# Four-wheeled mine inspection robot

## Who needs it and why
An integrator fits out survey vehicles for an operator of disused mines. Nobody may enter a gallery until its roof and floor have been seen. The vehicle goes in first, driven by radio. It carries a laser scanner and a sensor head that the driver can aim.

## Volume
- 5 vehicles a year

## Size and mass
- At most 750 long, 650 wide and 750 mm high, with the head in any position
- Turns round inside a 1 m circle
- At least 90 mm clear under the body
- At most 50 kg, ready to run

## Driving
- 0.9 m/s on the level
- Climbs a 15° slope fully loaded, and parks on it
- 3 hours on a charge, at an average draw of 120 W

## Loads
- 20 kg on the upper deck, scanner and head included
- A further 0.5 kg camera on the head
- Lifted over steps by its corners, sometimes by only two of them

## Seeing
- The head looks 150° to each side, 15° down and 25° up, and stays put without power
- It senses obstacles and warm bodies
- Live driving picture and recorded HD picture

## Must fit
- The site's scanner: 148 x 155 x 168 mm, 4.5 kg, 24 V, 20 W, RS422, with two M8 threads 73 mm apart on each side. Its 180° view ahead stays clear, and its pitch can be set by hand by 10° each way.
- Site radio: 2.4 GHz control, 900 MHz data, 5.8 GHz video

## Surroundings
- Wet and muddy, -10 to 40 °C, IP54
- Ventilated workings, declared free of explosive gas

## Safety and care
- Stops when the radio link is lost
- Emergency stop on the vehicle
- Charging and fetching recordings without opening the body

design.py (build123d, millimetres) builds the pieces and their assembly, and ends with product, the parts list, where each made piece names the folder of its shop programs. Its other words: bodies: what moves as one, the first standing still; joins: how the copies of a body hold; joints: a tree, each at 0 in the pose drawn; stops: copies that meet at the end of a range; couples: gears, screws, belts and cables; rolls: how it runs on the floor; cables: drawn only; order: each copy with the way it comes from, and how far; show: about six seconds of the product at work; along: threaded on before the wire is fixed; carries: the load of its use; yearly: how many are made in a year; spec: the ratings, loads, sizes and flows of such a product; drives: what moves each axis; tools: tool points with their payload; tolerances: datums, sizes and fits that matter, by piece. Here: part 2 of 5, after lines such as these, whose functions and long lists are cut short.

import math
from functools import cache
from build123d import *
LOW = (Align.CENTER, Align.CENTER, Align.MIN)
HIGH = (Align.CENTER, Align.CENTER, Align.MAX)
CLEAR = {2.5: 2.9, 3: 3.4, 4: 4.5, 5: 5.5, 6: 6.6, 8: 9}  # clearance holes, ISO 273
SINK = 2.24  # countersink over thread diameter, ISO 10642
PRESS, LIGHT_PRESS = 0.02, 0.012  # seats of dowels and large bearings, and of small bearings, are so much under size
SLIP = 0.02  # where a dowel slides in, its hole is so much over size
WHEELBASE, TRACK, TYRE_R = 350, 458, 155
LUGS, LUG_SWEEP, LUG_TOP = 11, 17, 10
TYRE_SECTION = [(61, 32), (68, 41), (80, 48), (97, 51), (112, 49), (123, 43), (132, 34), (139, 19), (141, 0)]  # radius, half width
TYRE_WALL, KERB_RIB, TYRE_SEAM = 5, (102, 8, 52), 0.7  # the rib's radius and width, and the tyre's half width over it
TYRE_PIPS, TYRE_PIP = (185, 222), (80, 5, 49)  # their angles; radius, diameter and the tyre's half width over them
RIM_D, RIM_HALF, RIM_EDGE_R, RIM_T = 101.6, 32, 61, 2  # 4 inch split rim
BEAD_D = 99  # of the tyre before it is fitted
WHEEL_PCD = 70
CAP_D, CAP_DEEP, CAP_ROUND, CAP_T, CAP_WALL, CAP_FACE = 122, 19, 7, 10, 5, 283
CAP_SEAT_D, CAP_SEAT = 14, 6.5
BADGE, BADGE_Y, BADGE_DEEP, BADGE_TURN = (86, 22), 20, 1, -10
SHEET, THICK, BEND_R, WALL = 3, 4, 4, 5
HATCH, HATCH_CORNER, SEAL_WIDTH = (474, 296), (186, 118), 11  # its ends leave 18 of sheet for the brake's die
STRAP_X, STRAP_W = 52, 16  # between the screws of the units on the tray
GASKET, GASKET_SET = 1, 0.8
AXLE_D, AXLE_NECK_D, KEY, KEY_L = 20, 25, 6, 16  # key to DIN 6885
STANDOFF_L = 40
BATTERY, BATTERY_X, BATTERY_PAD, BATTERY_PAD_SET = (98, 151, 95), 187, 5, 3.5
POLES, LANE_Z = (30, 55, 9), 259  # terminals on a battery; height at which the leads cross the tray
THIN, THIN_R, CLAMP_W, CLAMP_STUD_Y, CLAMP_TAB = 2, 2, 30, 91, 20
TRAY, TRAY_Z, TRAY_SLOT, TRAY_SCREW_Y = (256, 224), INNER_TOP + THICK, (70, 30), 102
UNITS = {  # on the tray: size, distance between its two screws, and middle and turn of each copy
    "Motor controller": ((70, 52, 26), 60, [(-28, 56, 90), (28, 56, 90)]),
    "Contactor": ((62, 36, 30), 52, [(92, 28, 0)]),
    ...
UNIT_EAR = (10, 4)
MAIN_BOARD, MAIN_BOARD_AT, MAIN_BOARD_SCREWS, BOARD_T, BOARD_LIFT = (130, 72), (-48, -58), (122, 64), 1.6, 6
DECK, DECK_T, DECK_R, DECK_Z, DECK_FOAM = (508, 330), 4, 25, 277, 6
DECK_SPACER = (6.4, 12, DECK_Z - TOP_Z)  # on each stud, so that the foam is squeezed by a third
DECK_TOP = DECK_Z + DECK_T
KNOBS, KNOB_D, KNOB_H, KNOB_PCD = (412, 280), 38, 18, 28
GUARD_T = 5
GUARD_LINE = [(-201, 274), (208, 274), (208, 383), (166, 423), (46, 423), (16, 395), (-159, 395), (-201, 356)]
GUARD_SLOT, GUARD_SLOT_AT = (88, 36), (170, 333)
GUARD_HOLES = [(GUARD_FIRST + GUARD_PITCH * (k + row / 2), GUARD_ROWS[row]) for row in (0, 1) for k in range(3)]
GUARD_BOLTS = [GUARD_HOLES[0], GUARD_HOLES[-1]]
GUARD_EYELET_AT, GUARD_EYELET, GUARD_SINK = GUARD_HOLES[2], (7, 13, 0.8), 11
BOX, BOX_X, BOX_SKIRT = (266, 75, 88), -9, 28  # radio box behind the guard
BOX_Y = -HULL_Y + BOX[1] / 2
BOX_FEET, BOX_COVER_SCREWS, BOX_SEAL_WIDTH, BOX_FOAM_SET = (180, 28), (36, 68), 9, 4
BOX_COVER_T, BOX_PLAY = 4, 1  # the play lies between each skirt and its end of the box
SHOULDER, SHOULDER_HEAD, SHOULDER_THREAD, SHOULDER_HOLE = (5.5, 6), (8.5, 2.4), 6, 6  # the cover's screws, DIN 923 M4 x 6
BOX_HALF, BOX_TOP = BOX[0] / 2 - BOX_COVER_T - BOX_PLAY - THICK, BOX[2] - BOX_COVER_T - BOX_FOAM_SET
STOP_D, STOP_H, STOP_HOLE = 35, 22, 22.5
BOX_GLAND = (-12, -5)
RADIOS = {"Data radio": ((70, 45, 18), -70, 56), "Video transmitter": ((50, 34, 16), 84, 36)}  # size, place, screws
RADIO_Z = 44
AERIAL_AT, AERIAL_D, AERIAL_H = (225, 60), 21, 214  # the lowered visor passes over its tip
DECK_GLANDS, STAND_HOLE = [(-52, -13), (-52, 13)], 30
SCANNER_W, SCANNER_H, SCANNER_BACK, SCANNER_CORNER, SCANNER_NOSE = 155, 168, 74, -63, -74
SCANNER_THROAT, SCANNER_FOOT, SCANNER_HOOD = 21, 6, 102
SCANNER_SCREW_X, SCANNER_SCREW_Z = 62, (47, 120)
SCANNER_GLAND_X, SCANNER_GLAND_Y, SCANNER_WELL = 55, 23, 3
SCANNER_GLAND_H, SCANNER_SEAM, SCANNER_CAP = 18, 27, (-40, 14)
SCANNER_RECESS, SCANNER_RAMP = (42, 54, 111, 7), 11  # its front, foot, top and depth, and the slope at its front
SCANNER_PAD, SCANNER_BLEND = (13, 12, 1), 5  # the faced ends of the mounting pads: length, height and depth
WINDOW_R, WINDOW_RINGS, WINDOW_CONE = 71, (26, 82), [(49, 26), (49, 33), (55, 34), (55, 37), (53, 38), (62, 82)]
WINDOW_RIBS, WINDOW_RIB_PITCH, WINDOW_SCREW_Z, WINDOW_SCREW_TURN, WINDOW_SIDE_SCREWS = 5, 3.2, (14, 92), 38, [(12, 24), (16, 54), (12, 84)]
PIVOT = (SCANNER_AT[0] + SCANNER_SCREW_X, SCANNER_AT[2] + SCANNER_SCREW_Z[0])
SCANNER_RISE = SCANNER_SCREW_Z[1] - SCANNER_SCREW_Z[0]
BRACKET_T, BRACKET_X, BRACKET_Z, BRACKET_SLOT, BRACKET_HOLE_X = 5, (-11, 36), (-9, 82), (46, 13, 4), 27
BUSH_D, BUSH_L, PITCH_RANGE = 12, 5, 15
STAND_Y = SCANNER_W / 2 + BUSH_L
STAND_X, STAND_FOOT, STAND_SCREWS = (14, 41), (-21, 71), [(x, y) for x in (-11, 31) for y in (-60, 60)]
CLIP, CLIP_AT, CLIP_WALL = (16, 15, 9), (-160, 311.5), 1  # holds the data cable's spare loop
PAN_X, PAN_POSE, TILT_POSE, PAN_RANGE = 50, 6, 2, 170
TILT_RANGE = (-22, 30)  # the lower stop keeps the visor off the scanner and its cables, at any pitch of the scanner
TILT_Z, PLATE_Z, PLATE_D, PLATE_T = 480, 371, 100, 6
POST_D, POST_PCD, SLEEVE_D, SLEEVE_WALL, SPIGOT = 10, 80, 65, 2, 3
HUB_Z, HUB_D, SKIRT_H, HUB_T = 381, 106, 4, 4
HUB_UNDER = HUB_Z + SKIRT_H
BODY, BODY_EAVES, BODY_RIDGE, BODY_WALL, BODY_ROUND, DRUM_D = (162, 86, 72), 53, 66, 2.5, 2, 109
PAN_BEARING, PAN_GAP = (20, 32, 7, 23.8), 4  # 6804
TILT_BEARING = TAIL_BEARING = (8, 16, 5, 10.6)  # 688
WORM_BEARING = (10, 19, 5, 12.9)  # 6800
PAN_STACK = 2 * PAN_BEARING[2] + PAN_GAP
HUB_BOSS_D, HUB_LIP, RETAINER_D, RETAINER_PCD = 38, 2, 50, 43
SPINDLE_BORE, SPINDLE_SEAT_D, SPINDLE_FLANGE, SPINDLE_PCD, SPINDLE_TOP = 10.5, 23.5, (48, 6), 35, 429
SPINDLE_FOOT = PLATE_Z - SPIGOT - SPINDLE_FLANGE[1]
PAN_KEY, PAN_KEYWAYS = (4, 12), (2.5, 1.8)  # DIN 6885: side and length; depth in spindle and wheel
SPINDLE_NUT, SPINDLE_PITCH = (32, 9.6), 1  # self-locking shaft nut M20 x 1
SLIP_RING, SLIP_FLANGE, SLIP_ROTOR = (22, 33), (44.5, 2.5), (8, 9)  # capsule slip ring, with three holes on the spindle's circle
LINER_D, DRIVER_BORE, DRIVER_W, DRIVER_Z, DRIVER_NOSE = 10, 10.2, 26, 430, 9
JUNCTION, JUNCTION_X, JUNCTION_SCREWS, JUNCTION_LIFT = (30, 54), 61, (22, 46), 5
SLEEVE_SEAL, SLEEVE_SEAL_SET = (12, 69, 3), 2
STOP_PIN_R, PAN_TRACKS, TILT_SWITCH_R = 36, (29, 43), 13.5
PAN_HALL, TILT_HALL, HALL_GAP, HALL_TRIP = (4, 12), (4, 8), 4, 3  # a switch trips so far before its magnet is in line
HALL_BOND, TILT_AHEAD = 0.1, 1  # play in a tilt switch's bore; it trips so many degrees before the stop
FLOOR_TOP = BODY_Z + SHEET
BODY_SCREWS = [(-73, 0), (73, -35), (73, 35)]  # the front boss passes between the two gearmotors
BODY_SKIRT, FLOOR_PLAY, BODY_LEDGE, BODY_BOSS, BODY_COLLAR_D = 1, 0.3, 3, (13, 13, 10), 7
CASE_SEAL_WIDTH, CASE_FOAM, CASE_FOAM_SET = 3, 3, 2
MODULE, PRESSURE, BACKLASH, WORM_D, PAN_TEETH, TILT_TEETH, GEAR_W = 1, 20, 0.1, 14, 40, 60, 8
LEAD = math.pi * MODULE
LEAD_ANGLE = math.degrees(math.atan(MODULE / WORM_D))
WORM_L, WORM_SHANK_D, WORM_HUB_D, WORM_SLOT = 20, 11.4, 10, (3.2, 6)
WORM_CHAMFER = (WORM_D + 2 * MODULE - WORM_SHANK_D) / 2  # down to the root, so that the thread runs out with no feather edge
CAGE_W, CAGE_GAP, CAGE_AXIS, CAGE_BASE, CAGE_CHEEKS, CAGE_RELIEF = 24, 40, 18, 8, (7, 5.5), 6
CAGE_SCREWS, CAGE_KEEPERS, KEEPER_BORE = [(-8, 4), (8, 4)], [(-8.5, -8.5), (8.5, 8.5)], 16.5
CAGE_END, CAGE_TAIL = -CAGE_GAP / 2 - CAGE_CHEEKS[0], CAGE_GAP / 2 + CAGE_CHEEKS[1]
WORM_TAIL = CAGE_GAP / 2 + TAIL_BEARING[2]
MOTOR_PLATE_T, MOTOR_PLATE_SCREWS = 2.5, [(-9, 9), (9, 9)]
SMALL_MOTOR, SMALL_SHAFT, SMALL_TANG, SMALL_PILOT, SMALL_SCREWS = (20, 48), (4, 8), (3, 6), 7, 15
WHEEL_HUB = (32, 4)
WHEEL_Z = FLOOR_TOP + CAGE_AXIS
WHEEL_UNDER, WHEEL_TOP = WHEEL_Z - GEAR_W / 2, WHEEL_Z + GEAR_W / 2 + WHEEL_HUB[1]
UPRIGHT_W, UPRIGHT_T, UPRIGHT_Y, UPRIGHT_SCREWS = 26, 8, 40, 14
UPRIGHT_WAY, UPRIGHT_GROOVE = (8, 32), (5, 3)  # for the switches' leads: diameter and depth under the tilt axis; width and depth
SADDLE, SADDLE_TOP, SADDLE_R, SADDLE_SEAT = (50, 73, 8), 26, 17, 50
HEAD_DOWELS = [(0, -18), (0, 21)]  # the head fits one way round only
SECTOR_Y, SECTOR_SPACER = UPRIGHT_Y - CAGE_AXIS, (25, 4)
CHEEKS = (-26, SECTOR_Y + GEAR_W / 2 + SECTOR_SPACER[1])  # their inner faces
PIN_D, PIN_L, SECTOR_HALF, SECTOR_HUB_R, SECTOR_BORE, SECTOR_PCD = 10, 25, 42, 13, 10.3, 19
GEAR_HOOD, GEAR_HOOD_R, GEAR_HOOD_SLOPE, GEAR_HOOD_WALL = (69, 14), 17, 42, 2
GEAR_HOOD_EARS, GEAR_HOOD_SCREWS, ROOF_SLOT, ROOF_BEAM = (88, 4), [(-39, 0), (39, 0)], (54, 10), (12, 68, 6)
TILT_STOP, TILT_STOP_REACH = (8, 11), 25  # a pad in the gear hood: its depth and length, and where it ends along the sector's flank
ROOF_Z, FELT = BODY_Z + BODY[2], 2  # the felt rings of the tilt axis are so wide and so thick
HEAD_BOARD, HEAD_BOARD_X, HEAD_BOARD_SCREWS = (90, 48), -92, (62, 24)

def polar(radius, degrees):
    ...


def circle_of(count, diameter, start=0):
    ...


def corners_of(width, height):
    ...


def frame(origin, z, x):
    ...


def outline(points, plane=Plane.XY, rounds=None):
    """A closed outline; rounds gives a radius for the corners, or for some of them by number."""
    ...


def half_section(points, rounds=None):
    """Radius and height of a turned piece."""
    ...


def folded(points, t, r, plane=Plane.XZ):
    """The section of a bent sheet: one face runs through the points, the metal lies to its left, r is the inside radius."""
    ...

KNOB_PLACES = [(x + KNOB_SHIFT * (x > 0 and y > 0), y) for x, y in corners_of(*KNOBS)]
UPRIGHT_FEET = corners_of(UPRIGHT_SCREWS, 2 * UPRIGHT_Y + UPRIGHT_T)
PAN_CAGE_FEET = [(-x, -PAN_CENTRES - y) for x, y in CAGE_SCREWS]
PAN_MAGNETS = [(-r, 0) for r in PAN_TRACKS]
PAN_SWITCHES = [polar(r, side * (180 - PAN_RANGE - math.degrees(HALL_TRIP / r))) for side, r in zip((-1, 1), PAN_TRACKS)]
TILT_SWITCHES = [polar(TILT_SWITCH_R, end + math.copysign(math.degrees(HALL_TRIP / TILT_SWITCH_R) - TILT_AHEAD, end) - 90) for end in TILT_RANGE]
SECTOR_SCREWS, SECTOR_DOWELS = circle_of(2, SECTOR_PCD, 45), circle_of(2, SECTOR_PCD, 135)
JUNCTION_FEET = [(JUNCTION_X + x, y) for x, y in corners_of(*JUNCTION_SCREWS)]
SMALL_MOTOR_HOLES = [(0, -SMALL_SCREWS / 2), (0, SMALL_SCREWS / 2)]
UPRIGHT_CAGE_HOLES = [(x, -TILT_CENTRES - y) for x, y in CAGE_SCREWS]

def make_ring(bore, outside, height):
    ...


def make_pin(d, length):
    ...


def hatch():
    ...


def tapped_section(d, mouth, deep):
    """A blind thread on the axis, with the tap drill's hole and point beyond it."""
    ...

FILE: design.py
# ---------------------------------------------------------------- wheels


def lug():
    """One lug: a bar that sweeps over half the tread, and a buttress with a hollow on the sidewall."""
    # place across the tyre, turn behind the shoulder, top radius, foot radius, half width of the foot
    rows = [(-13, LUG_SWEEP, TYRE_R, 137, 7), (8, 0.6 * LUG_SWEEP, TYRE_R, 137, 7.5), (28, 0.22 * LUG_SWEEP, TYRE_R - 3, 132, 8)]
    sections = [[Vector(*polar(r, 90 + turn + side * math.degrees(half / r)), w) for r, half, side in ((foot, wide, -1), (top, LUG_TOP / 2, -1), (top, LUG_TOP / 2, 1), (foot, wide, 1))] for w, turn, top, foot, wide in rows]
    sections.append([Vector(15, 105, 49.5), Vector(LUG_TOP / 2, TYRE_R - 8, 45), Vector(-LUG_TOP / 2, TYRE_R - 8, 45), Vector(-15, 105, 49.5)])
    with BuildPart() as bar:
        loft([Face(Wire.make_polygon(s)) for s in sections], ruled=True)
        loft([outline([(-1, 138), (-5, 117), (5, 117), (1, 138)], Plane.XY.offset(40), {0: 1, 3: 1}),
              outline([(-2.5, 140), (-9, 110), (9, 110), (2.5, 140)], Plane.XY.offset(51), {0: 2.5, 3: 2.5})], mode=Mode.SUBTRACT)
    return bar.part


def make_tyre():
    """4.00-4 tiller tyre; a lug of the +z side lies on +y. Its tube and the valve under the hub cap aren't drawn"""
    def skin(inset):
        half = [(r - inset * (r > 110), max(w - inset * (r < 135), 0)) for r, w in TYRE_SECTION]
        return half + [(r, -w) for r, w in half[-2::-1]]

    with BuildPart() as tyre:
        for inset, seat, mode in ((0, BEAD_D / 2, Mode.ADD), (TYRE_WALL, BEAD_D / 2 + TYRE_WALL, Mode.SUBTRACT)):
            points = skin(inset)
            with BuildSketch(Plane.XZ):
                with BuildLine():
                    Spline(*points)
                    Polyline(points[-1], (seat, points[-1][1]), (seat, points[0][1]), points[0])
                make_face()
                if not inset:
                    with Locations((KERB_RIB[0], 0)):
                        RectangleRounded(KERB_RIB[1], 2 * KERB_RIB[2], 1)
                    with Locations(TYRE_SECTION[-1]):
                        Circle(TYRE_SEAM)  # where the mould parts
            revolve(axis=Axis.Z, mode=mode)
            if not inset:
                outer = lug()
                inner = Rot(0, 0, 180 / LUGS) * outer.mirror(Plane.XY)
                add([Rot(0, 0, 360 * k / LUGS) * one for one in (outer, inner) for k in range(LUGS)])
                with Locations(*[polar(TYRE_PIP[0], turn) for turn in TYRE_PIPS]):
                    Cylinder(TYRE_PIP[1] / 2, 2 * TYRE_PIP[2])
    return tyre.part


def make_rim_half():
    seat = RIM_D / 2
    with BuildPart() as rim:
        revolve(half_section([(AXLE_D / 2 + 0.1, 0), (seat, 0), (seat, RIM_HALF), (RIM_EDGE_R, RIM_HALF), (RIM_EDGE_R, RIM_HALF + RIM_T), (seat - RIM_T, RIM_HALF + RIM_T), (seat - RIM_T, RIM_T), (AXLE_D / 2 + 0.1, RIM_T)], {1: 4, 5: 2, 6: 2}), Axis.Z)
        with Locations(*circle_of(4, WHEEL_PCD, 45)):
            Hole(CLEAR[8] / 2)
        with Locations(*circle_of(4, WHEEL_PCD)):
            Hole(CLEAR[6] / 2)  # these screws keep the halves together while the wheel is off
    return rim.part


def make_cap_standoff():
    with BuildPart() as standoff:
        with BuildSketch():
            RegularPolygon(5, 6, major_radius=False)
        extrude(amount=STANDOFF_L)
        Cylinder(6 / 2, 10, align=HIGH)
        with Locations((0, 0, STANDOFF_L)):
            Hole(6 / 2, 14)
    return standoff.part


def make_hub_cap():
    """Its face is at z = 0."""
    r = CAP_D / 2
    with BuildPart() as cap:
        revolve(half_section([(0, 0), (r, 0), (r, -CAP_DEEP), (r - CAP_WALL, -CAP_DEEP), (r - CAP_WALL, -CAP_T), (0, -CAP_T)], {1: CAP_ROUND}), Axis.Z)
        CounterBoreHole(CLEAR[6] / 2, CAP_SEAT_D / 2, CAP_SEAT)
        with BuildSketch():
            with Locations((0, BADGE_Y)):
                RectangleRounded(*BADGE, 7)
        extrude(amount=-BADGE_DEEP, mode=Mode.SUBTRACT)
    return cap.part


# ---------------------------------------------------------------- supply and electrics


def make_battery():
    with BuildPart() as battery:
        Box(*BATTERY, align=LOW)
        fillet(battery.edges().filter_by(Axis.Z), 4)
        with Locations(*[(-POLES[0], side * POLES[1], BATTERY[2]) for side in (-1, 1)]):
            Box(14, 14, POLES[2], align=LOW)
    return battery.part


def make_battery_pad():
    with BuildPart() as pad:
        with BuildSketch():
            RectangleRounded(BATTERY[0], BATTERY[1], 4)
        extrude(amount=BATTERY_PAD)
    return pad.part


def make_battery_clamp():
    """A hat over the battery, with a tab down each long side."""
    top, y, x, foot = BATTERY_PAD_SET + BATTERY[2], BATTERY[1] / 2 + THIN_R, BATTERY[0] / 2 + THIN_R, CLAMP_STUD_Y + 9
    with BuildPart() as clamp:
        extrude(folded([(-foot, 0), (-y, 0), (-y, top), (y, top), (y, 0), (foot, 0)], THIN, THIN_R, Plane.YZ), CLAMP_W / 2, both=True)
        extrude(folded([(-x, top - CLAMP_TAB), (-x, top), (x, top), (x, top - CLAMP_TAB)], THIN, THIN_R), CLAMP_W / 2, both=True)
        with GridLocations(0, 2 * CLAMP_STUD_Y, 1, 2):
            Hole(CLEAR[6] / 2, 2 * THIN)
    return clamp.part


def unit_seats(name):
    return [Pos(x, y) * Rot(0, 0, turn) for x, y, turn in UNITS[name][2]]


def unit_screws():
    return [tuple((seat * Pos(side * apart / 2, 0)).position)[:2] for name, (_, apart, _) in UNITS.items() for seat in unit_seats(name) for side in (-1, 1)]


def main_board_screws():
    return [(MAIN_BOARD_AT[0] + x, MAIN_BOARD_AT[1] + y) for x, y in corners_of(*MAIN_BOARD_SCREWS)]


def make_tray():
    with BuildPart() as tray:
        with BuildSketch():
            RectangleRounded(*TRAY, 8)
            RectangleRounded(*TRAY_SLOT, 10, mode=Mode.SUBTRACT)
        extrude(amount=THICK)
        with Locations(*corners_of(2 * STRAP_X, 2 * TRAY_SCREW_Y)):
            Hole(CLEAR[4] / 2)
        with Locations(*unit_screws()):
            Hole(4 / 2)
        with Locations(*main_board_screws()):
            Hole(4.2 / 2)
    return tray.part


def make_unit(name):
    """A bought box with an ear at each end and a row of slots across its top."""
    (w, d, h), apart, _ = UNITS[name]
    with BuildPart() as unit:
        Box(w, d, UNIT_EAR[1], align=LOW)
        Box(w - 2 * UNIT_EAR[0], d, h, align=LOW)
        with Locations((0, 0, h)):
            with GridLocations(7, 0, int((w - 2 * UNIT_EAR[0]) // 7) - 1, 1):
                Box(3, d - 16, 5, align=HIGH, mode=Mode.SUBTRACT)
        with GridLocations(apart, 0, 2, 1):
            Hole(CLEAR[4] / 2)
    return unit.part


def make_board(size, screws):
    with BuildPart() as board:
        with BuildSketch():
            RectangleRounded(*size, 2)
        extrude(amount=BOARD_T)
        with Locations(*corners_of(*screws)):
            Hole(3.2 / 2)
    return board.part


def make_main_board():
    return make_board(MAIN_BOARD, MAIN_BOARD_SCREWS)


def make_head_board():
    return make_board(HEAD_BOARD, HEAD_BOARD_SCREWS)


# ---------------------------------------------------------------- deck


def post_places():
    return [(PAN_X + x, y) for x, y in circle_of(4, POST_PCD, 45)]


def box_feet():
    return [(BOX_X + x, BOX_Y + y) for x, y in corners_of(*BOX_FEET)]


def stand_feet():
    return [(PIVOT[0] + x, y) for x, y in STAND_SCREWS]


def make_deck():
    """The lid of the chassis; all upper equipment stands on it."""
    with BuildPart() as deck:
        with BuildSketch():
            RectangleRounded(*DECK, DECK_R)
        extrude(amount=DECK_T)
        with Locations(*KNOB_PLACES):
            Hole(8 / 2)
        with Locations(*post_places(), *stand_feet()):
            Hole(CLEAR[6] / 2)
        with Locations(*box_feet()):
            Hole(CLEAR[5] / 2)
        with Locations(*DECK_GLANDS):
            Hole(12 / 2)
        with Locations(AERIAL_AT):
            Hole(16 / 2)
        with Locations((BOX_X + BOX_GLAND[0], BOX_Y + BOX_GLAND[1])):
            Hole(20 / 2)
        with Locations((PAN_X, 0)):
            Hole(STAND_HOLE / 2)
    return deck.part


def make_deck_gasket():
    with BuildPart() as gasket:
        with BuildSketch():
            RectangleRounded(HATCH[0] + 2 * SEAL_WIDTH, HATCH[1] + 2 * SEAL_WIDTH, DECK_R - 4)
            add(hatch(), mode=Mode.SUBTRACT)
            with Locations(*KNOB_PLACES):
                Circle(DECK_SPACER[1] / 2, mode=Mode.SUBTRACT)
        extrude(amount=DECK_FOAM)
    return gasket.part


def make_deck_knob():
    with BuildPart() as knob:
        Cylinder(KNOB_D / 2, KNOB_H, align=LOW)
        chamfer(knob.edges().filter_by(GeomType.CIRCLE), 1)
        Hole(6 / 2)
        with Locations(*[(x, y, KNOB_H) for x, y in circle_of(6, KNOB_PCD)]):
            Hole(3 / 2, 4)  # for a pin spanner
    return knob.part


def make_guard():
    with BuildPart() as guard:
        with BuildSketch():
            add(outline(GUARD_LINE, rounds=3))
            with Locations(GUARD_SLOT_AT):
                SlotOverall(*GUARD_SLOT, rotation=90, mode=Mode.SUBTRACT)
        extrude(amount=GUARD_T)
        with Locations(*[(x, y, GUARD_T) for x, y in GUARD_HOLES]):
            CounterSinkHole(CLEAR[8] / 2, GUARD_SINK / 2, counter_sink_angle=90)
    return guard.part


def make_guard_eyelet():
    (bore, flange, t), r = GUARD_EYELET, CLEAR[8] / 2 - 0.05
    with BuildPart() as eyelet:
        revolve(half_section([(bore / 2, 1 - GUARD_T), (r, 1 - GUARD_T), (r, 0), (flange / 2, 0), (flange / 2, t), (bore / 2, t)], {5: 0.7}), Axis.Z)
    return eyelet.part


def radio_screws():
    return [(x + side * apart / 2, RADIO_Z) for _, x, apart in RADIOS.values() for side in (-1, 1)]


def make_radio_box():
    """Floor and long walls; it is bedded on sealant, and the guard is bolted to its outer wall."""
    y = BOX[1] / 2
    with BuildPart() as box:
        extrude(folded([(-y, BOX_TOP), (-y, 0), (y, 0), (y, BOX_TOP)], SHEET, SHEET, Plane.YZ), BOX_HALF, both=True)
        with Locations(*corners_of(*BOX_FEET)):
            Hole(CLEAR[5] / 2)
        with Locations(BOX_GLAND):
            Hole(21 / 2)
        with Locations(*[frame((a - BOX_X, -y, z - DECK_TOP), (0, -1, 0), (1, 0, 0)) for a, z in GUARD_BOLTS]):
            Hole(CLEAR[8] / 2, SHEET)
        with Locations(*[frame((a, y, z), (0, 1, 0), (1, 0, 0)) for a, z in radio_screws()]):
            Hole(CLEAR[3] / 2, SHEET)
    return box.part


def make_box_end():
    """Welded tight against an end of the radio box, and ground flush"""
    y = BOX[1] / 2
    with BuildPart() as end:
        extrude(outline([(-y, 0), (y, 0), (y, BOX_TOP), (-y, BOX_TOP)], rounds={0: 2 * SHEET, 1: 2 * SHEET}), THICK)
        with Locations((0, BOX_COVER_SCREWS[1])):
            with GridLocations(BOX_COVER_SCREWS[0], 0, 2, 1):
                Hole(4 / 2)
    return end.part


def box_cover_screws(x, rise=0):
    return [frame((end * x, side * BOX_COVER_SCREWS[0] / 2, BOX_COVER_SCREWS[1] + rise), (end, 0, 0), (0, 1, 0)) for end in (-1, 1) for side in (-1, 1)]


def make_radio_box_cover():
    """Its foam lifts it against four shoulder screws, which leave the skirts their play"""
    x, top = BOX[0] / 2, BOX[2]
    with BuildPart() as cover:
        extrude(folded([(x, top - BOX_SKIRT), (x, top), (-x, top), (-x, top - BOX_SKIRT)], BOX_COVER_T, BEND_R), BOX[1] / 2, both=True)
        with Locations(*box_cover_screws(x, (SHOULDER_HOLE - SHOULDER[0]) / 2)):
            Hole(SHOULDER_HOLE / 2, BOX_COVER_T)
    return cover.part


def make_box_seal():
    """A closed frame under the cover, squeezed by a third"""
    length, width = 2 * (BOX_HALF + THICK - 1), BOX[1]
    with BuildPart() as seal:
        with BuildSketch():
            Rectangle(length, width)
            RectangleRounded(length - 2 * BOX_SEAL_WIDTH, width - 2 * BOX_SEAL_WIDTH, 4, mode=Mode.SUBTRACT)
        extrude(amount=-DECK_FOAM)
    return seal.part


def make_radio(name):
    (w, h, t), _, apart = RADIOS[name]
    with BuildPart() as radio:
        Box(w, h, t, align=HIGH)
        with GridLocations(apart, 0, 2, 1):
            Hole(3 / 2, 8)
    return radio.part


def make_stop_button():
    with BuildPart() as button:
        revolve(half_section([(0, -40), (10, -40), (10, -12), (11, -12), (11, 0), (14.5, 0), (14.5, 6), (10, 8), (10, STOP_H - 11), (STOP_D / 2, STOP_H - 7), (STOP_D / 2, STOP_H - 1), (0, STOP_H)], {10: 3}), Axis.Z)
    return button.part


def make_aerial():
    """A rod for all three links, on a ribbed spring foot."""
    r = AERIAL_D / 2
    ribs = [point for z in range(34, 88, 6) for point in ((r + 0.5, z), (r + 0.5, z + 3), (r - 1, z + 4.5))]
    with BuildPart() as aerial:
        revolve(half_section([(0, -10), (8, -10), (8, 0), (r + 4, 0), (r + 4, 12), (r + 0.5, 18), *ribs, (r, 90), (r, AERIAL_H - 2), (r - 2, AERIAL_H), (0, AERIAL_H)]), Axis.Z)
    return aerial.part


# ---------------------------------------------------------------- laser scanner


def make_scanner_housing():
    y, (front, foot, top, deep) = SCANNER_W / 2, SCANNER_RECESS
    with BuildPart() as housing:
        with BuildSketch():
            with BuildLine():
                Polyline((SCANNER_CORNER, -y), (SCANNER_BACK, -y), (SCANNER_BACK, y), (SCANNER_CORNER, y))
                ThreePointArc((SCANNER_CORNER, y), (SCANNER_NOSE, 0), (SCANNER_CORNER, -y))
            make_face()
        extrude(amount=SCANNER_H)
        chamfer(housing.edges(), 1.5)
        throat = [(SCANNER_NOSE - 1, SCANNER_FOOT), (SCANNER_THROAT, SCANNER_FOOT), (SCANNER_THROAT, SCANNER_HOOD), (SCANNER_NOSE - 1, SCANNER_HOOD)]
        extrude(outline(throat, Plane.XZ), y + 1, both=True, mode=Mode.SUBTRACT)
        cheek = [(-20, SCANNER_FOOT), (SCANNER_THROAT, SCANNER_FOOT), (SCANNER_THROAT, 28), (SCANNER_THROAT - 3, 17), (6, 9)]
        blend = [(SCANNER_THROAT - 2 * SCANNER_BLEND, SCANNER_HOOD), (SCANNER_THROAT, SCANNER_HOOD), (SCANNER_THROAT, SCANNER_HOOD - 2 * SCANNER_BLEND)]
        pad_l, pad_h, pad_deep = SCANNER_PAD
        pads = [(front, foot - pad_h), (front + pad_l, foot - pad_h), (front + pad_l, top + pad_h), (front, top + pad_h)]
        for side in (-1, 1):
            flank = Plane.XZ.offset(side * y)
            extrude(outline(cheek, flank, {3: 12, 4: 25}), y - WINDOW_R - 0.5, dir=(0, side, 0))
            extrude(outline(blend, flank) - outline(throat, flank, {2: SCANNER_BLEND}), y - WINDOW_R - 0.5, dir=(0, side, 0))
            recess = [(front, side * y), (front + SCANNER_RAMP, side * (y - deep)), (SCANNER_BACK, side * (y - deep)), (SCANNER_BACK, side * y)]
            extrude(outline(recess, Plane.XY.offset(foot), {1: 8}), top - foot, dir=(0, 0, 1), mode=Mode.SUBTRACT)
            extrude(outline(pads, flank, {0: pad_h - 1, 3: pad_h - 1}), pad_deep, dir=(0, side, 0), mode=Mode.SUBTRACT)
            with Locations(*[frame((SCANNER_SCREW_X, side * y, z), (0, side, 0), (1, 0, 0)) for z in SCANNER_SCREW_Z]):
                Hole(8 / 2, 14)
        with Locations((SCANNER_GLAND_X - 2, 0, SCANNER_H)):
            Box(36, 104, SCANNER_WELL, align=HIGH, mode=Mode.SUBTRACT)
        add(make_scanner_display(), mode=Mode.SUBTRACT)
        with BuildSketch(Plane.YZ.offset(SCANNER_SEAM)):  # the seam between its front and back halves
            with Locations((0, SCANNER_H / 2)):
                Rectangle(SCANNER_W + 2, SCANNER_H + 2)
                RectangleRounded(SCANNER_W - 1.6, SCANNER_H - 1.6, 3, mode=Mode.SUBTRACT)
        extrude(amount=0.8, mode=Mode.SUBTRACT)
        with Locations((SCANNER_CAP[0], 0, SCANNER_H)):
            Cylinder(SCANNER_CAP[1] / 2, 0.6, align=LOW)
    return housing.part


def make_scanner_display():
    """The grey cover of the status lamps, let into the hood's front edge."""
    with BuildPart() as display:
        with Locations((SCANNER_NOSE + 8.5, 0, SCANNER_H + 0.3)):
            Box(18, 46, 20, align=HIGH)
        fillet(display.edges().filter_by(Axis.Y).group_by(Axis.X)[0].sort_by(Axis.Z)[-1], 3)
    return display.part


def make_scanner_plugs():
    with BuildPart() as plugs:
        Box(34, 100, 1.5, align=LOW)
        with GridLocations(0, 2 * SCANNER_GLAND_Y, 1, 2):
            Cylinder(6, SCANNER_GLAND_H - 3, align=LOW)
        with BuildSketch():
            with GridLocations(0, 2 * SCANNER_GLAND_Y, 1, 2):
                RegularPolygon(9.8, 6)
        extrude(amount=4.5)
        with BuildSketch(Plane.XY.offset(SCANNER_GLAND_H - 12)):
            with GridLocations(0, 2 * SCANNER_GLAND_Y, 1, 2):
                RegularPolygon(8.6, 6)
        extrude(amount=9)
        with Locations(*[(0, side * SCANNER_GLAND_Y, SCANNER_GLAND_H - 3) for side in (-1, 1)]):
            Cone(7.2, 5, 3, align=LOW)
    return plugs.part


def make_scanner_window():
    low, high = WINDOW_RINGS
    with BuildPart() as window:
        with Locations((0, 0, SCANNER_FOOT)):
            Cylinder(WINDOW_R, SCANNER_HOOD - SCANNER_FOOT, align=LOW)
            with Locations((WINDOW_R / 2, 0)):
                Box(WINDOW_R, 2 * WINDOW_R, SCANNER_HOOD - SCANNER_FOOT, align=LOW)
        ribs = [z + WINDOW_RIB_PITCH * (k + 1) for z in (SCANNER_FOOT, high) for k in range(WINDOW_RIBS)]
        with BuildSketch(*[Plane.XY.offset(z) for z in ribs]):
            Rectangle(3 * WINDOW_R, 3 * WINDOW_R)
            with Locations((WINDOW_R, 0)):
                SlotCenterToCenter(2 * WINDOW_R, 2 * WINDOW_R - 1, mode=Mode.SUBTRACT)
        extrude(amount=0.8, mode=Mode.SUBTRACT)
        with BuildSketch(Plane.XZ):
            with Locations((-45, (low + high) / 2)):
                SlotOverall(110, high - low)
        extrude(amount=WINDOW_R + 1, both=True, mode=Mode.SUBTRACT)
        revolve(half_section([(0, low), *WINDOW_CONE, (0, high)]), Axis.Z)
        screws = [Rot(0, 0, side * WINDOW_SCREW_TURN) * frame((-WINDOW_R - 2, 0, z), (-1, 0, 0), (0, 1, 0)) for side in (-1, 1) for z in WINDOW_SCREW_Z]
        screws += [frame((x, side * (WINDOW_R + 2), z), (0, side, 0), (1, 0, 0)) for side in (-1, 1) for x, z in WINDOW_SIDE_SCREWS]
        with Locations(*screws):
            Cylinder(3, 4, align=HIGH)
        with BuildSketch(*map(Plane, screws)):
            RegularPolygon(1.3, 6, major_radius=False)
        extrude(amount=-1.5, mode=Mode.SUBTRACT)
        split(bisect_by=Plane.YZ.offset(SCANNER_THROAT), keep=Keep.BOTTOM)
        with Locations((0, 0, 28)):
            Cylinder(20, SCANNER_HOOD, align=LOW, mode=Mode.SUBTRACT)
            Cylinder(4.05, 12, align=HIGH, mode=Mode.SUBTRACT)
    return window.part


def make_scanner_mirror():
    """The inclined mirror on its motor's rotor"""
    with BuildPart() as rotor:
        Cylinder(17, 46, align=LOW)
        split(bisect_by=Plane((0, 0, 27), z_dir=(-1, 0, 1)), keep=Keep.BOTTOM)
        Cylinder(4, 13, align=HIGH)
    return rotor.part


def make_scanner_bracket():
    """Built about the lower screw, which is the pitch axis."""
    (x0, x1), (z0, z1) = BRACKET_X, BRACKET_Z
    with BuildPart() as bracket:
        with BuildSketch():
            add(outline([(x0, z0), (x1, z0), (x1, z1), (x0, z1)], rounds={0: 9, 1: 5, 2: 5, 3: 9}))
            with Locations((BRACKET_SLOT[2], SCANNER_RISE / 2)):
                SlotOverall(*BRACKET_SLOT[:2], rotation=90, mode=Mode.SUBTRACT)
        extrude(amount=BRACKET_T)
        with Locations((0, 0), (0, SCANNER_RISE)):
            Hole(8.4 / 2)
        with Locations(*[(BRACKET_HOLE_X, k * SCANNER_RISE / 2) for k in range(3)]):
            Hole(6 / 2)
    return bracket.part


def make_pivot_bush():
    return make_ring(8.2, BUSH_D, BUSH_L)


def make_scanner_stand():
    """A bent fork on the deck, under the pitch axis; the ends of its curved slots are the stops"""
    high, (x0, x1), nose = PIVOT[1] - DECK_TOP, STAND_X, 11
    lug_line = [(x0, 0), (x1, 0), (x1, high + 15), (x0 + 6, high + 15), (0, high + nose), (-nose, high + nose), (-nose, high - nose), (x0, high - nose)]
    reach = PITCH_RANGE - math.degrees((CLEAR[6] - 6) / 2 / BRACKET_HOLE_X)
    with BuildPart() as stand:
        extrude(folded([(-STAND_Y, high + 20), (-STAND_Y, 0), (STAND_Y, 0), (STAND_Y, high + 20)], THICK, BEND_R, Plane.YZ), 2 * x1, both=True)
        extrude(outline(lug_line, Plane.XZ, {2: 4, 5: nose - 1, 6: nose - 1, 7: 4}), STAND_Y, both=True, mode=Mode.INTERSECT)
        extrude(outline([(STAND_FOOT[0], -STAND_FOOT[1]), (x1, -STAND_FOOT[1]), (x1, STAND_FOOT[1]), (STAND_FOOT[0], STAND_FOOT[1])], rounds={0: 6, 3: 6}), THICK)
        with BuildSketch(Plane.XZ):
            with Locations((0, high)):
                Circle((BUSH_D + 0.3) / 2)
            SlotArc(Edge.make_circle(BRACKET_HOLE_X, Plane((0, high, 0)), -reach, reach), CLEAR[6])
        extrude(amount=STAND_Y, both=True, mode=Mode.SUBTRACT)
        with Locations(*STAND_SCREWS):
            Hole(CLEAR[6] / 2, 2 * THICK)
    return stand.part


def make_cable_clip():
    with BuildPart() as clip:
        with BuildSketch(Plane.YZ):
            with Locations((0, CLIP[2] / 2)):
                RectangleRounded(CLIP[1], CLIP[2], 2)
                RectangleRounded(CLIP[1] - 2 * CLIP_WALL, CLIP[2] - 2 * CLIP_WALL, 1, mode=Mode.SUBTRACT)
            with Locations((0, CLIP[2])):
                Rectangle(2, 4 * CLIP_WALL, mode=Mode.SUBTRACT)
        extrude(amount=CLIP[0] / 2, both=True)
    return clip.part


# ---------------------------------------------------------------- pan-tilt stand


def make_pedestal_post():
    length = PLATE_Z - DECK_TOP
    with BuildPart() as post:
        Cylinder(POST_D / 2, length, align=LOW)
        revolve(tapped_section(6, 0, 15), Axis.Z, mode=Mode.SUBTRACT)
        revolve(tapped_section(6, length, -15), Axis.Z, mode=Mode.SUBTRACT)
    return post.part


def make_pedestal_sleeve():
    """Keeps water off the slip ring and out of the deck's hole."""
    return make_ring(SLEEVE_D - 2 * SLEEVE_WALL, SLEEVE_D, PLATE_Z - DECK_TOP - SLEEVE_SEAL_SET)


def make_sleeve_seal():
    """Its hole keeps the stand's lead off the deck's edge, and stretches over the plug"""
    return make_ring(*SLEEVE_SEAL)


def make_pedestal_plate():
    r, spigot, bore = PLATE_D / 2, SLEEVE_D / 2 - SLEEVE_WALL - 0.15, SPINDLE_SEAT_D / 2 + 0.02
    with BuildPart() as plate:
        revolve(half_section([(bore + 0.5, -SPIGOT), (spigot - 0.5, -SPIGOT), (spigot, 0.5 - SPIGOT), (spigot, 0), (r, 0), (r, PLATE_T), (bore, PLATE_T), (bore, 0.5 - SPIGOT)]), Axis.Z)
        with Locations((0, 0, PLATE_T)):
            with Locations(*circle_of(4, POST_PCD, 45)):
                CounterSinkHole(CLEAR[6] / 2, SINK * 6 / 2, counter_sink_angle=90)
            with Locations(*circle_of(3, SPINDLE_PCD)):
                Hole(4 / 2)
            with Locations((STOP_PIN_R, 0)):
                Hole((5 - PRESS) / 2)
            with Locations(*PAN_MAGNETS):
                Hole(4.1 / 2, 3)
    return plate.part


def make_pan_spindle():
    """Hollow for the leads; it stands still, and its nut clamps wheel, spacers and bearings. z = 0 is the upper face of its flange"""
    foot, (flange, t), c = PLATE_Z - SPIGOT, SPINDLE_FLANGE, 0.5
    bore, seat, r, shoulder, top = SPINDLE_BORE / 2, SPINDLE_SEAT_D / 2, PAN_BEARING[0] / 2, HUB_UNDER - foot, SPINDLE_TOP - foot
    with BuildPart() as spindle:
        revolve(half_section([(bore, -t), (flange / 2, -t), (flange / 2, 0), (seat, 0), (seat, shoulder - c), (seat - c, shoulder), (r, shoulder), (r, top - 0.8), (r - 0.8, top), (bore, top)]), Axis.Z)
        with Locations(*[Pos(x, y, -t) * Rot(180, 0, 0) for x, y in circle_of(3, SPINDLE_PCD)]):
            CounterSinkHole(CLEAR[4] / 2, SINK * 4 / 2, t, 90)
        with Locations(*circle_of(3, SPINDLE_PCD, 60)):
            Hole(4 / 2, t)
        with BuildSketch(Plane.YZ.offset(r - PAN_KEYWAYS[0])):
            with Locations((0, top)):
                SlotCenterToCenter(2 * (SPINDLE_TOP - WHEEL_UNDER), PAN_KEY[0], rotation=90)
        extrude(amount=PAN_KEY[0], mode=Mode.SUBTRACT)
    return spindle.part


def make_spindle_nut():
    d, high = SPINDLE_NUT
    with BuildPart() as nut:
        revolve(half_section([(PAN_BEARING[0] / 2, 0), (d / 2, 0), (d / 2, high - 3), (d / 2 - 2.5, high - 3), (d / 2 - 3, high), (PAN_BEARING[0] / 2, high)]), Axis.Z)
        with PolarLocations(d / 2, 4, 45):
            Box(4, 5, high, align=LOW, mode=Mode.SUBTRACT)
    return nut.part


def make_slip_ring():
    """The capsule with its brushes; z = 0 is the upper face of its flange"""
    with BuildPart() as capsule:
        Cylinder(SLIP_RING[0] / 2, SLIP_RING[1], align=HIGH)
        Cylinder(SLIP_FLANGE[0] / 2, SLIP_FLANGE[1], align=HIGH)
        Hole(SLIP_ROTOR[0] / 2 + 0.05, SLIP_RING[1] - 5)
        with Locations(*circle_of(3, SPINDLE_PCD, 60)):
            Hole(CLEAR[4] / 2, SLIP_FLANGE[1])
    return capsule.part


def make_slip_ring_rotor():
    return make_pin(SLIP_ROTOR[0], SLIP_RING[1] - 5 + SLIP_ROTOR[1])


def make_spindle_liner():
    """Turns with the pan link: it takes the slip ring's rotor round, so that the leads in it aren't twisted"""
    return make_ring(SLIP_ROTOR[0] - 0.1, LINER_D, DRIVER_Z + SHEET - SPINDLE_FOOT)


def make_liner_driver():
    """Hangs on the left upright, by the holes that take the worm frame on the right one. z = 0 is its underside"""
    holes = TILT_Z + UPRIGHT_CAGE_HOLES[0][1] - DRIVER_Z
    with BuildPart() as driver:
        extrude(folded([(-UPRIGHT_Y, holes + 5), (-UPRIGHT_Y, 0), (DRIVER_NOSE, 0)], SHEET, SHEET, Plane.YZ), DRIVER_W / 2, both=True)
        Hole(DRIVER_BORE / 2)
        with Locations(*[frame((x, -UPRIGHT_Y, holes), (0, -1, 0), (1, 0, 0)) for x, _ in UPRIGHT_CAGE_HOLES]):
            Hole(3 / 2, SHEET)
    return driver.part


def make_junction_board():
    """Shares the slip ring's sixteen ways out to the motors, the end switches and the head"""
    return make_board(JUNCTION, JUNCTION_SCREWS)


def floor_screws():
    return [(4, UPRIGHT_FEET), (3, PAN_CAGE_FEET)]

def make_pan_hub():
    """The round skirt under the housing, and the seat of both pan bearings; z = 0 is the underside of its disc."""
    r, boss, seat, c = HUB_D / 2, HUB_BOSS_D / 2, (PAN_BEARING[1] - PRESS) / 2, 0.5
    top, skirt = PAN_STACK + HUB_LIP, PLATE_D / 2
    with BuildPart() as hub:
        revolve(half_section([(seat + c, 0), (skirt, 0), (skirt, -SKIRT_H), (r - c, -SKIRT_H), (r, c - SKIRT_H), (r, HUB_T), (boss, HUB_T), (boss, top - c), (boss - c, top), (seat - 2, top), (seat - 2, PAN_STACK), (seat, PAN_STACK), (seat, c)]), Axis.Z)
        for d, places in floor_screws():
            with Locations(*[Pos(x, y) * Rot(180, 0, 0) for x, y in places]):
                CounterSinkHole(CLEAR[d] / 2, SINK * d / 2, HUB_T, 90)
        with BuildSketch():
            with Locations(*circle_of(3, RETAINER_PCD, 60)):
                Circle(3 / 2)
            with Locations(*PAN_SWITCHES):
                Circle(4 / 2)
            with Locations((-STOP_PIN_R, 0)):
                Circle((5 - PRESS) / 2)
        extrude(amount=HUB_T, mode=Mode.SUBTRACT)
    return hub.part


def make_inner_spacer():
    return make_ring(PAN_BEARING[0] + 0.2, SPINDLE_SEAT_D, PAN_GAP)


def make_wheel_spacer():
    return make_ring(PAN_BEARING[0] + 0.2, SPINDLE_SEAT_D, WHEEL_UNDER - HUB_UNDER - PAN_STACK)


def make_outer_spacer():
    """It is faced together with the inner spacer and left 0.02 longer, which preloads the pair of bearings."""
    return make_ring(PAN_BEARING[1] - 4, PAN_BEARING[1] - 0.2, PAN_GAP)


def make_bearing_retainer():
    with BuildPart() as retainer:
        Cylinder(RETAINER_D / 2, THIN, align=LOW)
        Hole(PAN_BEARING[1] / 2 - 2)
        with Locations(*circle_of(3, RETAINER_PCD, 60)):
            Hole(CLEAR[3] / 2)
    return retainer.part


def body_outline(inset):
    with BuildSketch() as plan:
        RectangleRounded(BODY[0] - 2 * inset, BODY[1] - 2 * inset, 1)
        Circle(DRUM_D / 2 - inset)
    return plan.sketch


def case_seal_outline():
    """A closed frame, with an eye round each screw."""
    with BuildSketch() as seal:
        add(body_outline(BODY_SKIRT))
        add(body_outline(BODY_SKIRT + CASE_SEAL_WIDTH), mode=Mode.SUBTRACT)
        with Locations(*BODY_SCREWS):
            Rectangle(*BODY_BOSS[:2])
            Circle(BODY_COLLAR_D / 2, mode=Mode.SUBTRACT)
    return seal.sketch


def make_case_seal():
    """Sticks to the housing's ledge; the floor squeezes it by a third"""
    with BuildPart() as seal:
        extrude(case_seal_outline(), -CASE_FOAM)
    return seal.part


def make_pan_floor():
    """It is bedded on flange sealant on the hub, and its standoffs are set on sealant"""
    with BuildPart() as floor:
        extrude(body_outline(BODY_SKIRT + FLOOR_PLAY), SHEET)
        with Locations(*JUNCTION_FEET):
            Hole(4.2 / 2)
        Hole((HUB_BOSS_D + 0.4) / 2)
        for d, places in floor_screws() + [(3, BODY_SCREWS), (5, PAN_SWITCHES)]:
            with Locations(*places):
                Hole(CLEAR[d] / 2)
    return floor.part


def gear_teeth(teeth):
    """Involute teeth with the worm's lead angle, about z = 0; in that plane a tooth lies on +x."""
    pitch = MODULE * teeth / 2
    base, tip, root = pitch * math.cos(math.radians(PRESSURE)), pitch + MODULE, pitch - 1.25 * MODULE
    involute = lambda r: math.tan(math.acos(min(base / r, 1))) - math.acos(min(base / r, 1))
    half = lambda r: math.degrees((math.pi * MODULE / 2 - BACKLASH) / (2 * pitch) + involute(pitch) - involute(r))
    twist = math.degrees(GEAR_W * math.tan(math.radians(LEAD_ANGLE)) / pitch)
    step = 360 / teeth
    with BuildLine() as tooth:
        for side in (-1, 1):
            ThreePointArc(*[polar(r, side * half(r)) for r in (root, pitch, tip)])
        Line(polar(tip, -half(tip)), polar(tip, half(tip)))
        Line(polar(root, half(root)), polar(root, step - half(root)))
    rim = Wire([Pos(0, 0, -GEAR_W / 2) * Rot(0, 0, k * step - twist / 2) * edge for k in range(teeth) for edge in tooth.edges()])
    return Solid.extrude_linear_with_rotation(Face(rim), (0, 0, -GEAR_W / 2), (0, 0, GEAR_W), twist)


def make_pan_wheel(toothed=True):
    """The fixed worm wheel, keyed to the spindle"""
    bore = PAN_BEARING[0] / 2 + 0.01
    with BuildPart() as wheel:
        if toothed:
            add(gear_teeth(PAN_TEETH))
        else:
            Cylinder(MODULE * (PAN_TEETH + 2) / 2, GEAR_W)
        Cylinder(WHEEL_HUB[0] / 2, WHEEL_TOP - WHEEL_Z, align=LOW)
        with Locations(Pos(0, 0, -GEAR_W / 2) * Rot(180, 0, 0)):
            CounterSinkHole(bore, bore + 0.5, counter_sink_angle=90)
        if toothed:
            Box(PAN_BEARING[0] / 2 + PAN_KEYWAYS[1], PAN_KEY[0], 2 * PAN_KEY[1], align=(Align.MIN, Align.CENTER, Align.CENTER), mode=Mode.SUBTRACT)
    return wheel.part


def sector_flank(radius):
    """The angle from the sector's middle to where a flank touches its hub."""
    return SECTOR_HALF + math.degrees(math.acos(SECTOR_HUB_R / radius))


def sector_outline(radius):
    tangent = sector_flank(radius)
    tips, hub = [[polar(r, side * half - 90) for side in (-1, 1)] for r, half in ((radius, SECTOR_HALF), (SECTOR_HUB_R, tangent))]
    with BuildSketch() as sector:
        with BuildLine():
            ThreePointArc(tips[0], (0, -radius), tips[1])
            ThreePointArc(hub[0], (0, SECTOR_HUB_R), hub[1])
            for tip, touch in zip(tips, hub):
                Line(tip, touch)
        make_face()
    return sector.sketch


def make_tilt_sector(toothed=True):
    tip = MODULE * (TILT_TEETH + 2) / 2
    with BuildPart() as sector:
        extrude(sector_outline(tip + toothed * 0.05), GEAR_W / 2, both=True)
        if toothed:
            add(gear_teeth(TILT_TEETH), mode=Mode.INTERSECT)
        Hole(SECTOR_BORE / 2)  # clear of the tilt pin: the dowels centre it
        with Locations(*SECTOR_SCREWS):
            Hole(3 / 2)
        with Locations(*SECTOR_DOWELS):
            Hole((3 - PRESS) / 2)
    return sector.part


def make_sector_spacer():
    """Takes the drive out through the gear hood's felt ring"""
    with BuildPart() as spacer:
        Cylinder(SECTOR_SPACER[0] / 2, SECTOR_SPACER[1], align=LOW)
        Hole(SECTOR_BORE / 2)
        with Locations(*SECTOR_SCREWS, *SECTOR_DOWELS):
            Hole(CLEAR[3] / 2)
    return spacer.part


def make_gear_hood():
    """Closes the roof over the sector, whose flanks stop on two pads inside it. Built about the tilt axis; z = 0 is the sector's middle"""
    foot, slope = ROOF_Z + GASKET_SET - TILT_Z, math.radians(GEAR_HOOD_SLOPE)
    flank = sector_flank(MODULE * (TILT_TEETH + 2) / 2)
    stops = [Rot(0, 0, end + side * flank - 90) * Pos(SECTOR_HUB_R, side * (TILT_STOP[1] / 2 - TILT_STOP_REACH)) for side, end in zip((-1, 1), TILT_RANGE)]
    with BuildPart() as hood:
        with Locations((0, foot)):
            Box(GEAR_HOOD_EARS[0], GEAR_HOOD_EARS[1], GEAR_HOOD[1], align=(Align.CENTER, Align.MIN, Align.CENTER))
        for t, mode in ((0, Mode.ADD), (GEAR_HOOD_WALL, Mode.SUBTRACT)):
            x, r = GEAR_HOOD[0] / 2 - t, GEAR_HOOD_R - t
            apex = r / math.cos(slope)
            eaves = apex - x * math.tan(slope)
            with BuildSketch():
                add(outline([(-x, foot), (x, foot), (x, eaves), (0, apex), (-x, eaves)], rounds={2: 5 - t, 3: r, 4: 5 - t}))
                if t:
                    with Locations(*stops):
                        Rectangle(*TILT_STOP, align=(Align.MIN, Align.CENTER), mode=Mode.SUBTRACT)
            extrude(amount=GEAR_HOOD[1] / 2 - t, both=True, mode=mode)
        Cylinder(SECTOR_SPACER[0] / 2 + FELT, GEAR_HOOD[1], align=LOW, mode=Mode.SUBTRACT)
        Hole(PIN_D / 2 + FELT)
        with Locations(*[frame((x, foot, 0), (0, -1, 0), (1, 0, 0)) for x, _ in GEAR_HOOD_SCREWS]):
            Hole(CLEAR[3] / 2, GEAR_HOOD_EARS[1])
    return hood.part


def make_hood_gasket():
    with BuildPart() as gasket:
        with BuildSketch():
            RectangleRounded(GEAR_HOOD_EARS[0] + 2, GEAR_HOOD[1] + 2, 2)
            RectangleRounded(*ROOF_SLOT, 1, mode=Mode.SUBTRACT)
        extrude(amount=GASKET)
        with Locations(*GEAR_HOOD_SCREWS):
            Hole(CLEAR[3] / 2)
    return gasket.part


def make_felt_seal(shaft):
    return make_ring(shaft - 0.5, shaft + 2 * FELT - 0.1, FELT)


def make_worm(threaded=True):
    """Single start, right-handed, on a bearing at each end; the gearmotor's tang only turns it, in the slot. z = 0 is the middle of the mesh, where the groove lies on +x"""
    tip, root, shank, hub, journal, tail = WORM_D / 2 + MODULE, WORM_D / 2 - 1.25 * MODULE, WORM_SHANK_D / 2, WORM_HUB_D / 2, WORM_BEARING[0] / 2, TAIL_BEARING[0] / 2
    end, shoulder, half, neck = CAGE_END + 0.2, CAGE_END + WORM_BEARING[2], WORM_L / 2, WORM_TAIL - WORM_SLOT[1] - 0.5
    width = lambda r: (LEAD / 2 + BACKLASH) / 2 + (r - WORM_D / 2) * math.tan(math.radians(PRESSURE))
    with BuildPart() as worm:
        revolve(half_section([(0, end), (journal - 0.3, end), (journal, end + 0.3), (journal, shoulder), (shank, shoulder), (shank, -half), (tip, WORM_CHAMFER - half),
                              (tip, half - WORM_CHAMFER), (shank, half), (hub, half), (hub, neck), (tail, neck), (tail, WORM_TAIL - 0.3), (tail - 0.3, WORM_TAIL), (0, WORM_TAIL)]), Axis.Z)
        revolve(tapped_section(6, end, 9), Axis.Z, mode=Mode.SUBTRACT)
        if threaded:
            section = half_section([(root, -width(root)), (tip + 0.2, -width(tip + 0.2)), (tip + 0.2, width(tip + 0.2)), (root, width(root))])
            turn = Solid.sweep(section.face(), Wire(Edge.make_helix(LEAD, LEAD, WORM_D / 2)), is_frenet=True)
            for k in range(-4, 4):
                add(Pos(0, 0, k * LEAD) * turn, mode=Mode.SUBTRACT)
            with Locations((0, 0, WORM_TAIL)):
                Box(WORM_HUB_D, *WORM_SLOT, align=HIGH, mode=Mode.SUBTRACT)
    return worm.part


def make_worm_frame():
    """Thrust bearing in the -x cheek; floating bearing and motor plate on the other. The wheel lies toward -y"""
    w, gap, top, end = CAGE_W, CAGE_GAP / 2, CAGE_AXIS + CAGE_W / 2, CAGE_TAIL
    with BuildPart() as cage:
        extrude(outline([(CAGE_END, 0), (end, 0), (end, top), (gap, top), (gap, CAGE_BASE), (-gap, CAGE_BASE), (-gap, top), (CAGE_END, top)], Plane.XZ), w / 2, both=True)
        with BuildSketch():
            with Locations((0, -w / 2 - 5 + CAGE_RELIEF)):
                RectangleRounded(CAGE_GAP - 1, 10, 3.5)
        extrude(amount=CAGE_BASE, mode=Mode.SUBTRACT)
        with Locations(*CAGE_SCREWS):
            Hole(3 / 2)
        with Locations(frame((CAGE_END, 0, CAGE_AXIS), (-1, 0, 0), (0, 1, 0))):
            CounterBoreHole(17 / 2, (WORM_BEARING[1] - LIGHT_PRESS) / 2, WORM_BEARING[2], CAGE_CHEEKS[0])
            with Locations(*CAGE_KEEPERS):
                Hole(3 / 2, CAGE_CHEEKS[0])
        with Locations(frame((end, 0, CAGE_AXIS), (1, 0, 0), (0, 1, 0))):
            Hole((TAIL_BEARING[1] - LIGHT_PRESS) / 2, CAGE_CHEEKS[1])
            with Locations(*MOTOR_PLATE_SCREWS):
                Hole(2.5 / 2, CAGE_CHEEKS[1])
    return cage.part


def make_motor_plate():
    """Its screws are tightened while the worm turns, which centres the gearmotor. z = 0 is the face on the worm frame"""
    with BuildPart() as plate:
        with BuildSketch():
            RectangleRounded(CAGE_W, CAGE_W, 1.5)
        extrude(amount=MOTOR_PLATE_T)
        Hole(SMALL_PILOT / 2)
        with Locations(*MOTOR_PLATE_SCREWS):
            Hole(CLEAR[2.5] / 2)
        with Locations(*[Pos(x, y) * Rot(180, 0, 0) for x, y in SMALL_MOTOR_HOLES]):
            CounterSinkHole(CLEAR[2.5] / 2, SINK * 2.5 / 2, counter_sink_angle=90)
    return plate.part


def make_bearing_keeper():
    """Takes the worm's thrust outward, on the bearing's outer ring"""
    with BuildPart() as keeper:
        with BuildSketch():
            RectangleRounded(CAGE_W, CAGE_W, 3)
        extrude(amount=THIN)
        Hole(KEEPER_BORE / 2)
        with Locations(*CAGE_KEEPERS):
            Hole(CLEAR[3] / 2)
    return keeper.part


def make_small_gearmotor():
    with BuildPart() as motor:
        Cylinder(SMALL_MOTOR[0] / 2, SMALL_MOTOR[1], align=HIGH)
        Cylinder(SMALL_PILOT / 2 - 0.02, 1.5, align=LOW)
        with Locations((0, 0, 1.5)):
            Hole(SMALL_SHAFT[0] / 2 + 0.03, 7.5)
        with Locations(*SMALL_MOTOR_HOLES):
            Hole(2.5 / 2, 4.5)
    return motor.part


def make_small_shaft():
    """The small gearmotor's output, with two flats."""
    (d, length), (flats, tang) = SMALL_SHAFT, SMALL_TANG
    with BuildPart() as shaft:
        with Locations((0, 0, -6)):
            Cylinder(d / 2, length + 6, align=LOW)
        with Locations(*[(0, side * (flats + d) / 2, length) for side in (-1, 1)]):
            Box(d, d, tang, align=HIGH, mode=Mode.SUBTRACT)
    return shaft.part


def make_upright():
    """Built about the tilt axis; z = 0 is the face toward the saddle. The switches are pushed into plain bores and bonded flush with that face; their leads are bonded in the grooves"""
    r, foot = UPRIGHT_W / 2, FLOOR_TOP - TILT_Z
    with BuildPart() as upright:
        with BuildSketch():
            Circle(r)
            Rectangle(UPRIGHT_W, -foot, align=(Align.CENTER, Align.MAX))
        extrude(amount=-UPRIGHT_T)
        CounterBoreHole(13 / 2, (TILT_BEARING[1] - LIGHT_PRESS) / 2, TILT_BEARING[2])
        with Locations(*TILT_SWITCHES):
            Hole((TILT_HALL[0] + HALL_BOND) / 2)
        with Locations((0, -UPRIGHT_WAY[1])):
            Hole(UPRIGHT_WAY[0] / 2)
        with BuildSketch(Plane.XY.offset(-UPRIGHT_T)):
            for switch in TILT_SWITCHES:
                SlotCenterPoint((Vector(switch) + Vector(0, -UPRIGHT_WAY[1])) / 2, switch, UPRIGHT_GROOVE[0])
        extrude(amount=UPRIGHT_GROOVE[1], mode=Mode.SUBTRACT)
        with Locations(*[Pos(x, y, -UPRIGHT_T) * Rot(180, 0, 0) for x, y in UPRIGHT_CAGE_HOLES]):
            CounterSinkHole(CLEAR[3] / 2, SINK * 3 / 2, counter_sink_angle=90)
        for side in (-1, 1):
            revolve(frame((side * UPRIGHT_SCREWS / 2, foot, -UPRIGHT_T / 2), (0, 1, 0), (1, 0, 0)) * tapped_section(4, 0, 11), Axis((side * UPRIGHT_SCREWS / 2, 0, -UPRIGHT_T / 2), (0, 1, 0)), mode=Mode.SUBTRACT)
    return upright.part


def cheek_outline(plane=Plane.XY):
    x, under = SADDLE[0] / 2, SADDLE_TOP - SADDLE[2]
    with BuildSketch(plane) as cheek:
        with BuildLine():
            ThreePointArc((-SADDLE_R, 0), (0, -SADDLE_R), (SADDLE_R, 0))
            Polyline((SADDLE_R, 0), (SADDLE_R, 6), (x, under), (x, SADDLE_TOP), (-x, SADDLE_TOP), (-x, under), (-SADDLE_R, 6), (-SADDLE_R, 0))
        make_face()
        fillet([corner for corner in cheek.vertices() if abs(corner.Y - 6) < 0.01], 11)
    return cheek.sketch


def make_saddle():
    """Built about the tilt axis; the right cheek carries the sector."""
    y = SADDLE[1] / 2
    with BuildPart() as saddle:
        extrude(cheek_outline(Plane.XZ), y, both=True)
        with Locations((0, sum(CHEEKS) / 2, SADDLE_TOP - SADDLE[2])):
            Box(SADDLE[0], CHEEKS[1] - CHEEKS[0], 2 * SADDLE_TOP, align=HIGH, mode=Mode.SUBTRACT)
        with Locations(frame((0, y, 0), (0, 1, 0), (-1, 0, 0))):
            Hole(PIN_D / 2)
            with Locations(*SECTOR_SCREWS):
                CounterSinkHole(CLEAR[3] / 2, SINK * 3 / 2, y - CHEEKS[1], 90)
            with Locations(*SECTOR_DOWELS):
                Hole((3 + SLIP) / 2, y - CHEEKS[1])
        with Locations(frame((0, -y, -TILT_SWITCH_R), (0, -1, 0), (1, 0, 0))):
            Hole(4.1 / 2, 3)
        with Locations(*pin_screws(SADDLE_R)):
            Hole(3 / 2, SADDLE_R)
        with Locations((0, 0, SADDLE_TOP)):
            Hole(CLEAR[6] / 2, SADDLE[2])
            with Locations(*HEAD_DOWELS):
                Hole((4 - PRESS) / 2, SADDLE[2])
    return saddle.part


def pin_screws(ahead):
    return [frame((-ahead, (cheek + math.copysign(SADDLE[1] / 2, cheek)) / 2, 0), (-1, 0, 0), (0, 1, 0)) for cheek in CHEEKS]


def make_tilt_pin():
    """z = 0 is the shoulder that bears on the bearing's inner ring; a screw in its thread draws it out"""
    r, journal, c = PIN_D / 2 - 0.01, TILT_BEARING[0] / 2, 0.4
    with BuildPart() as pin:
        revolve(half_section([(0, -PIN_L), (r, -PIN_L), (r, -c), (r - c, 0), (journal, 0), (journal, TILT_BEARING[2]), (journal - c, TILT_BEARING[2] + c), (0, TILT_BEARING[2] + c)]), Axis.Z)
        revolve(tapped_section(5, -PIN_L, 8), Axis.Z, mode=Mode.SUBTRACT)
    return pin.part
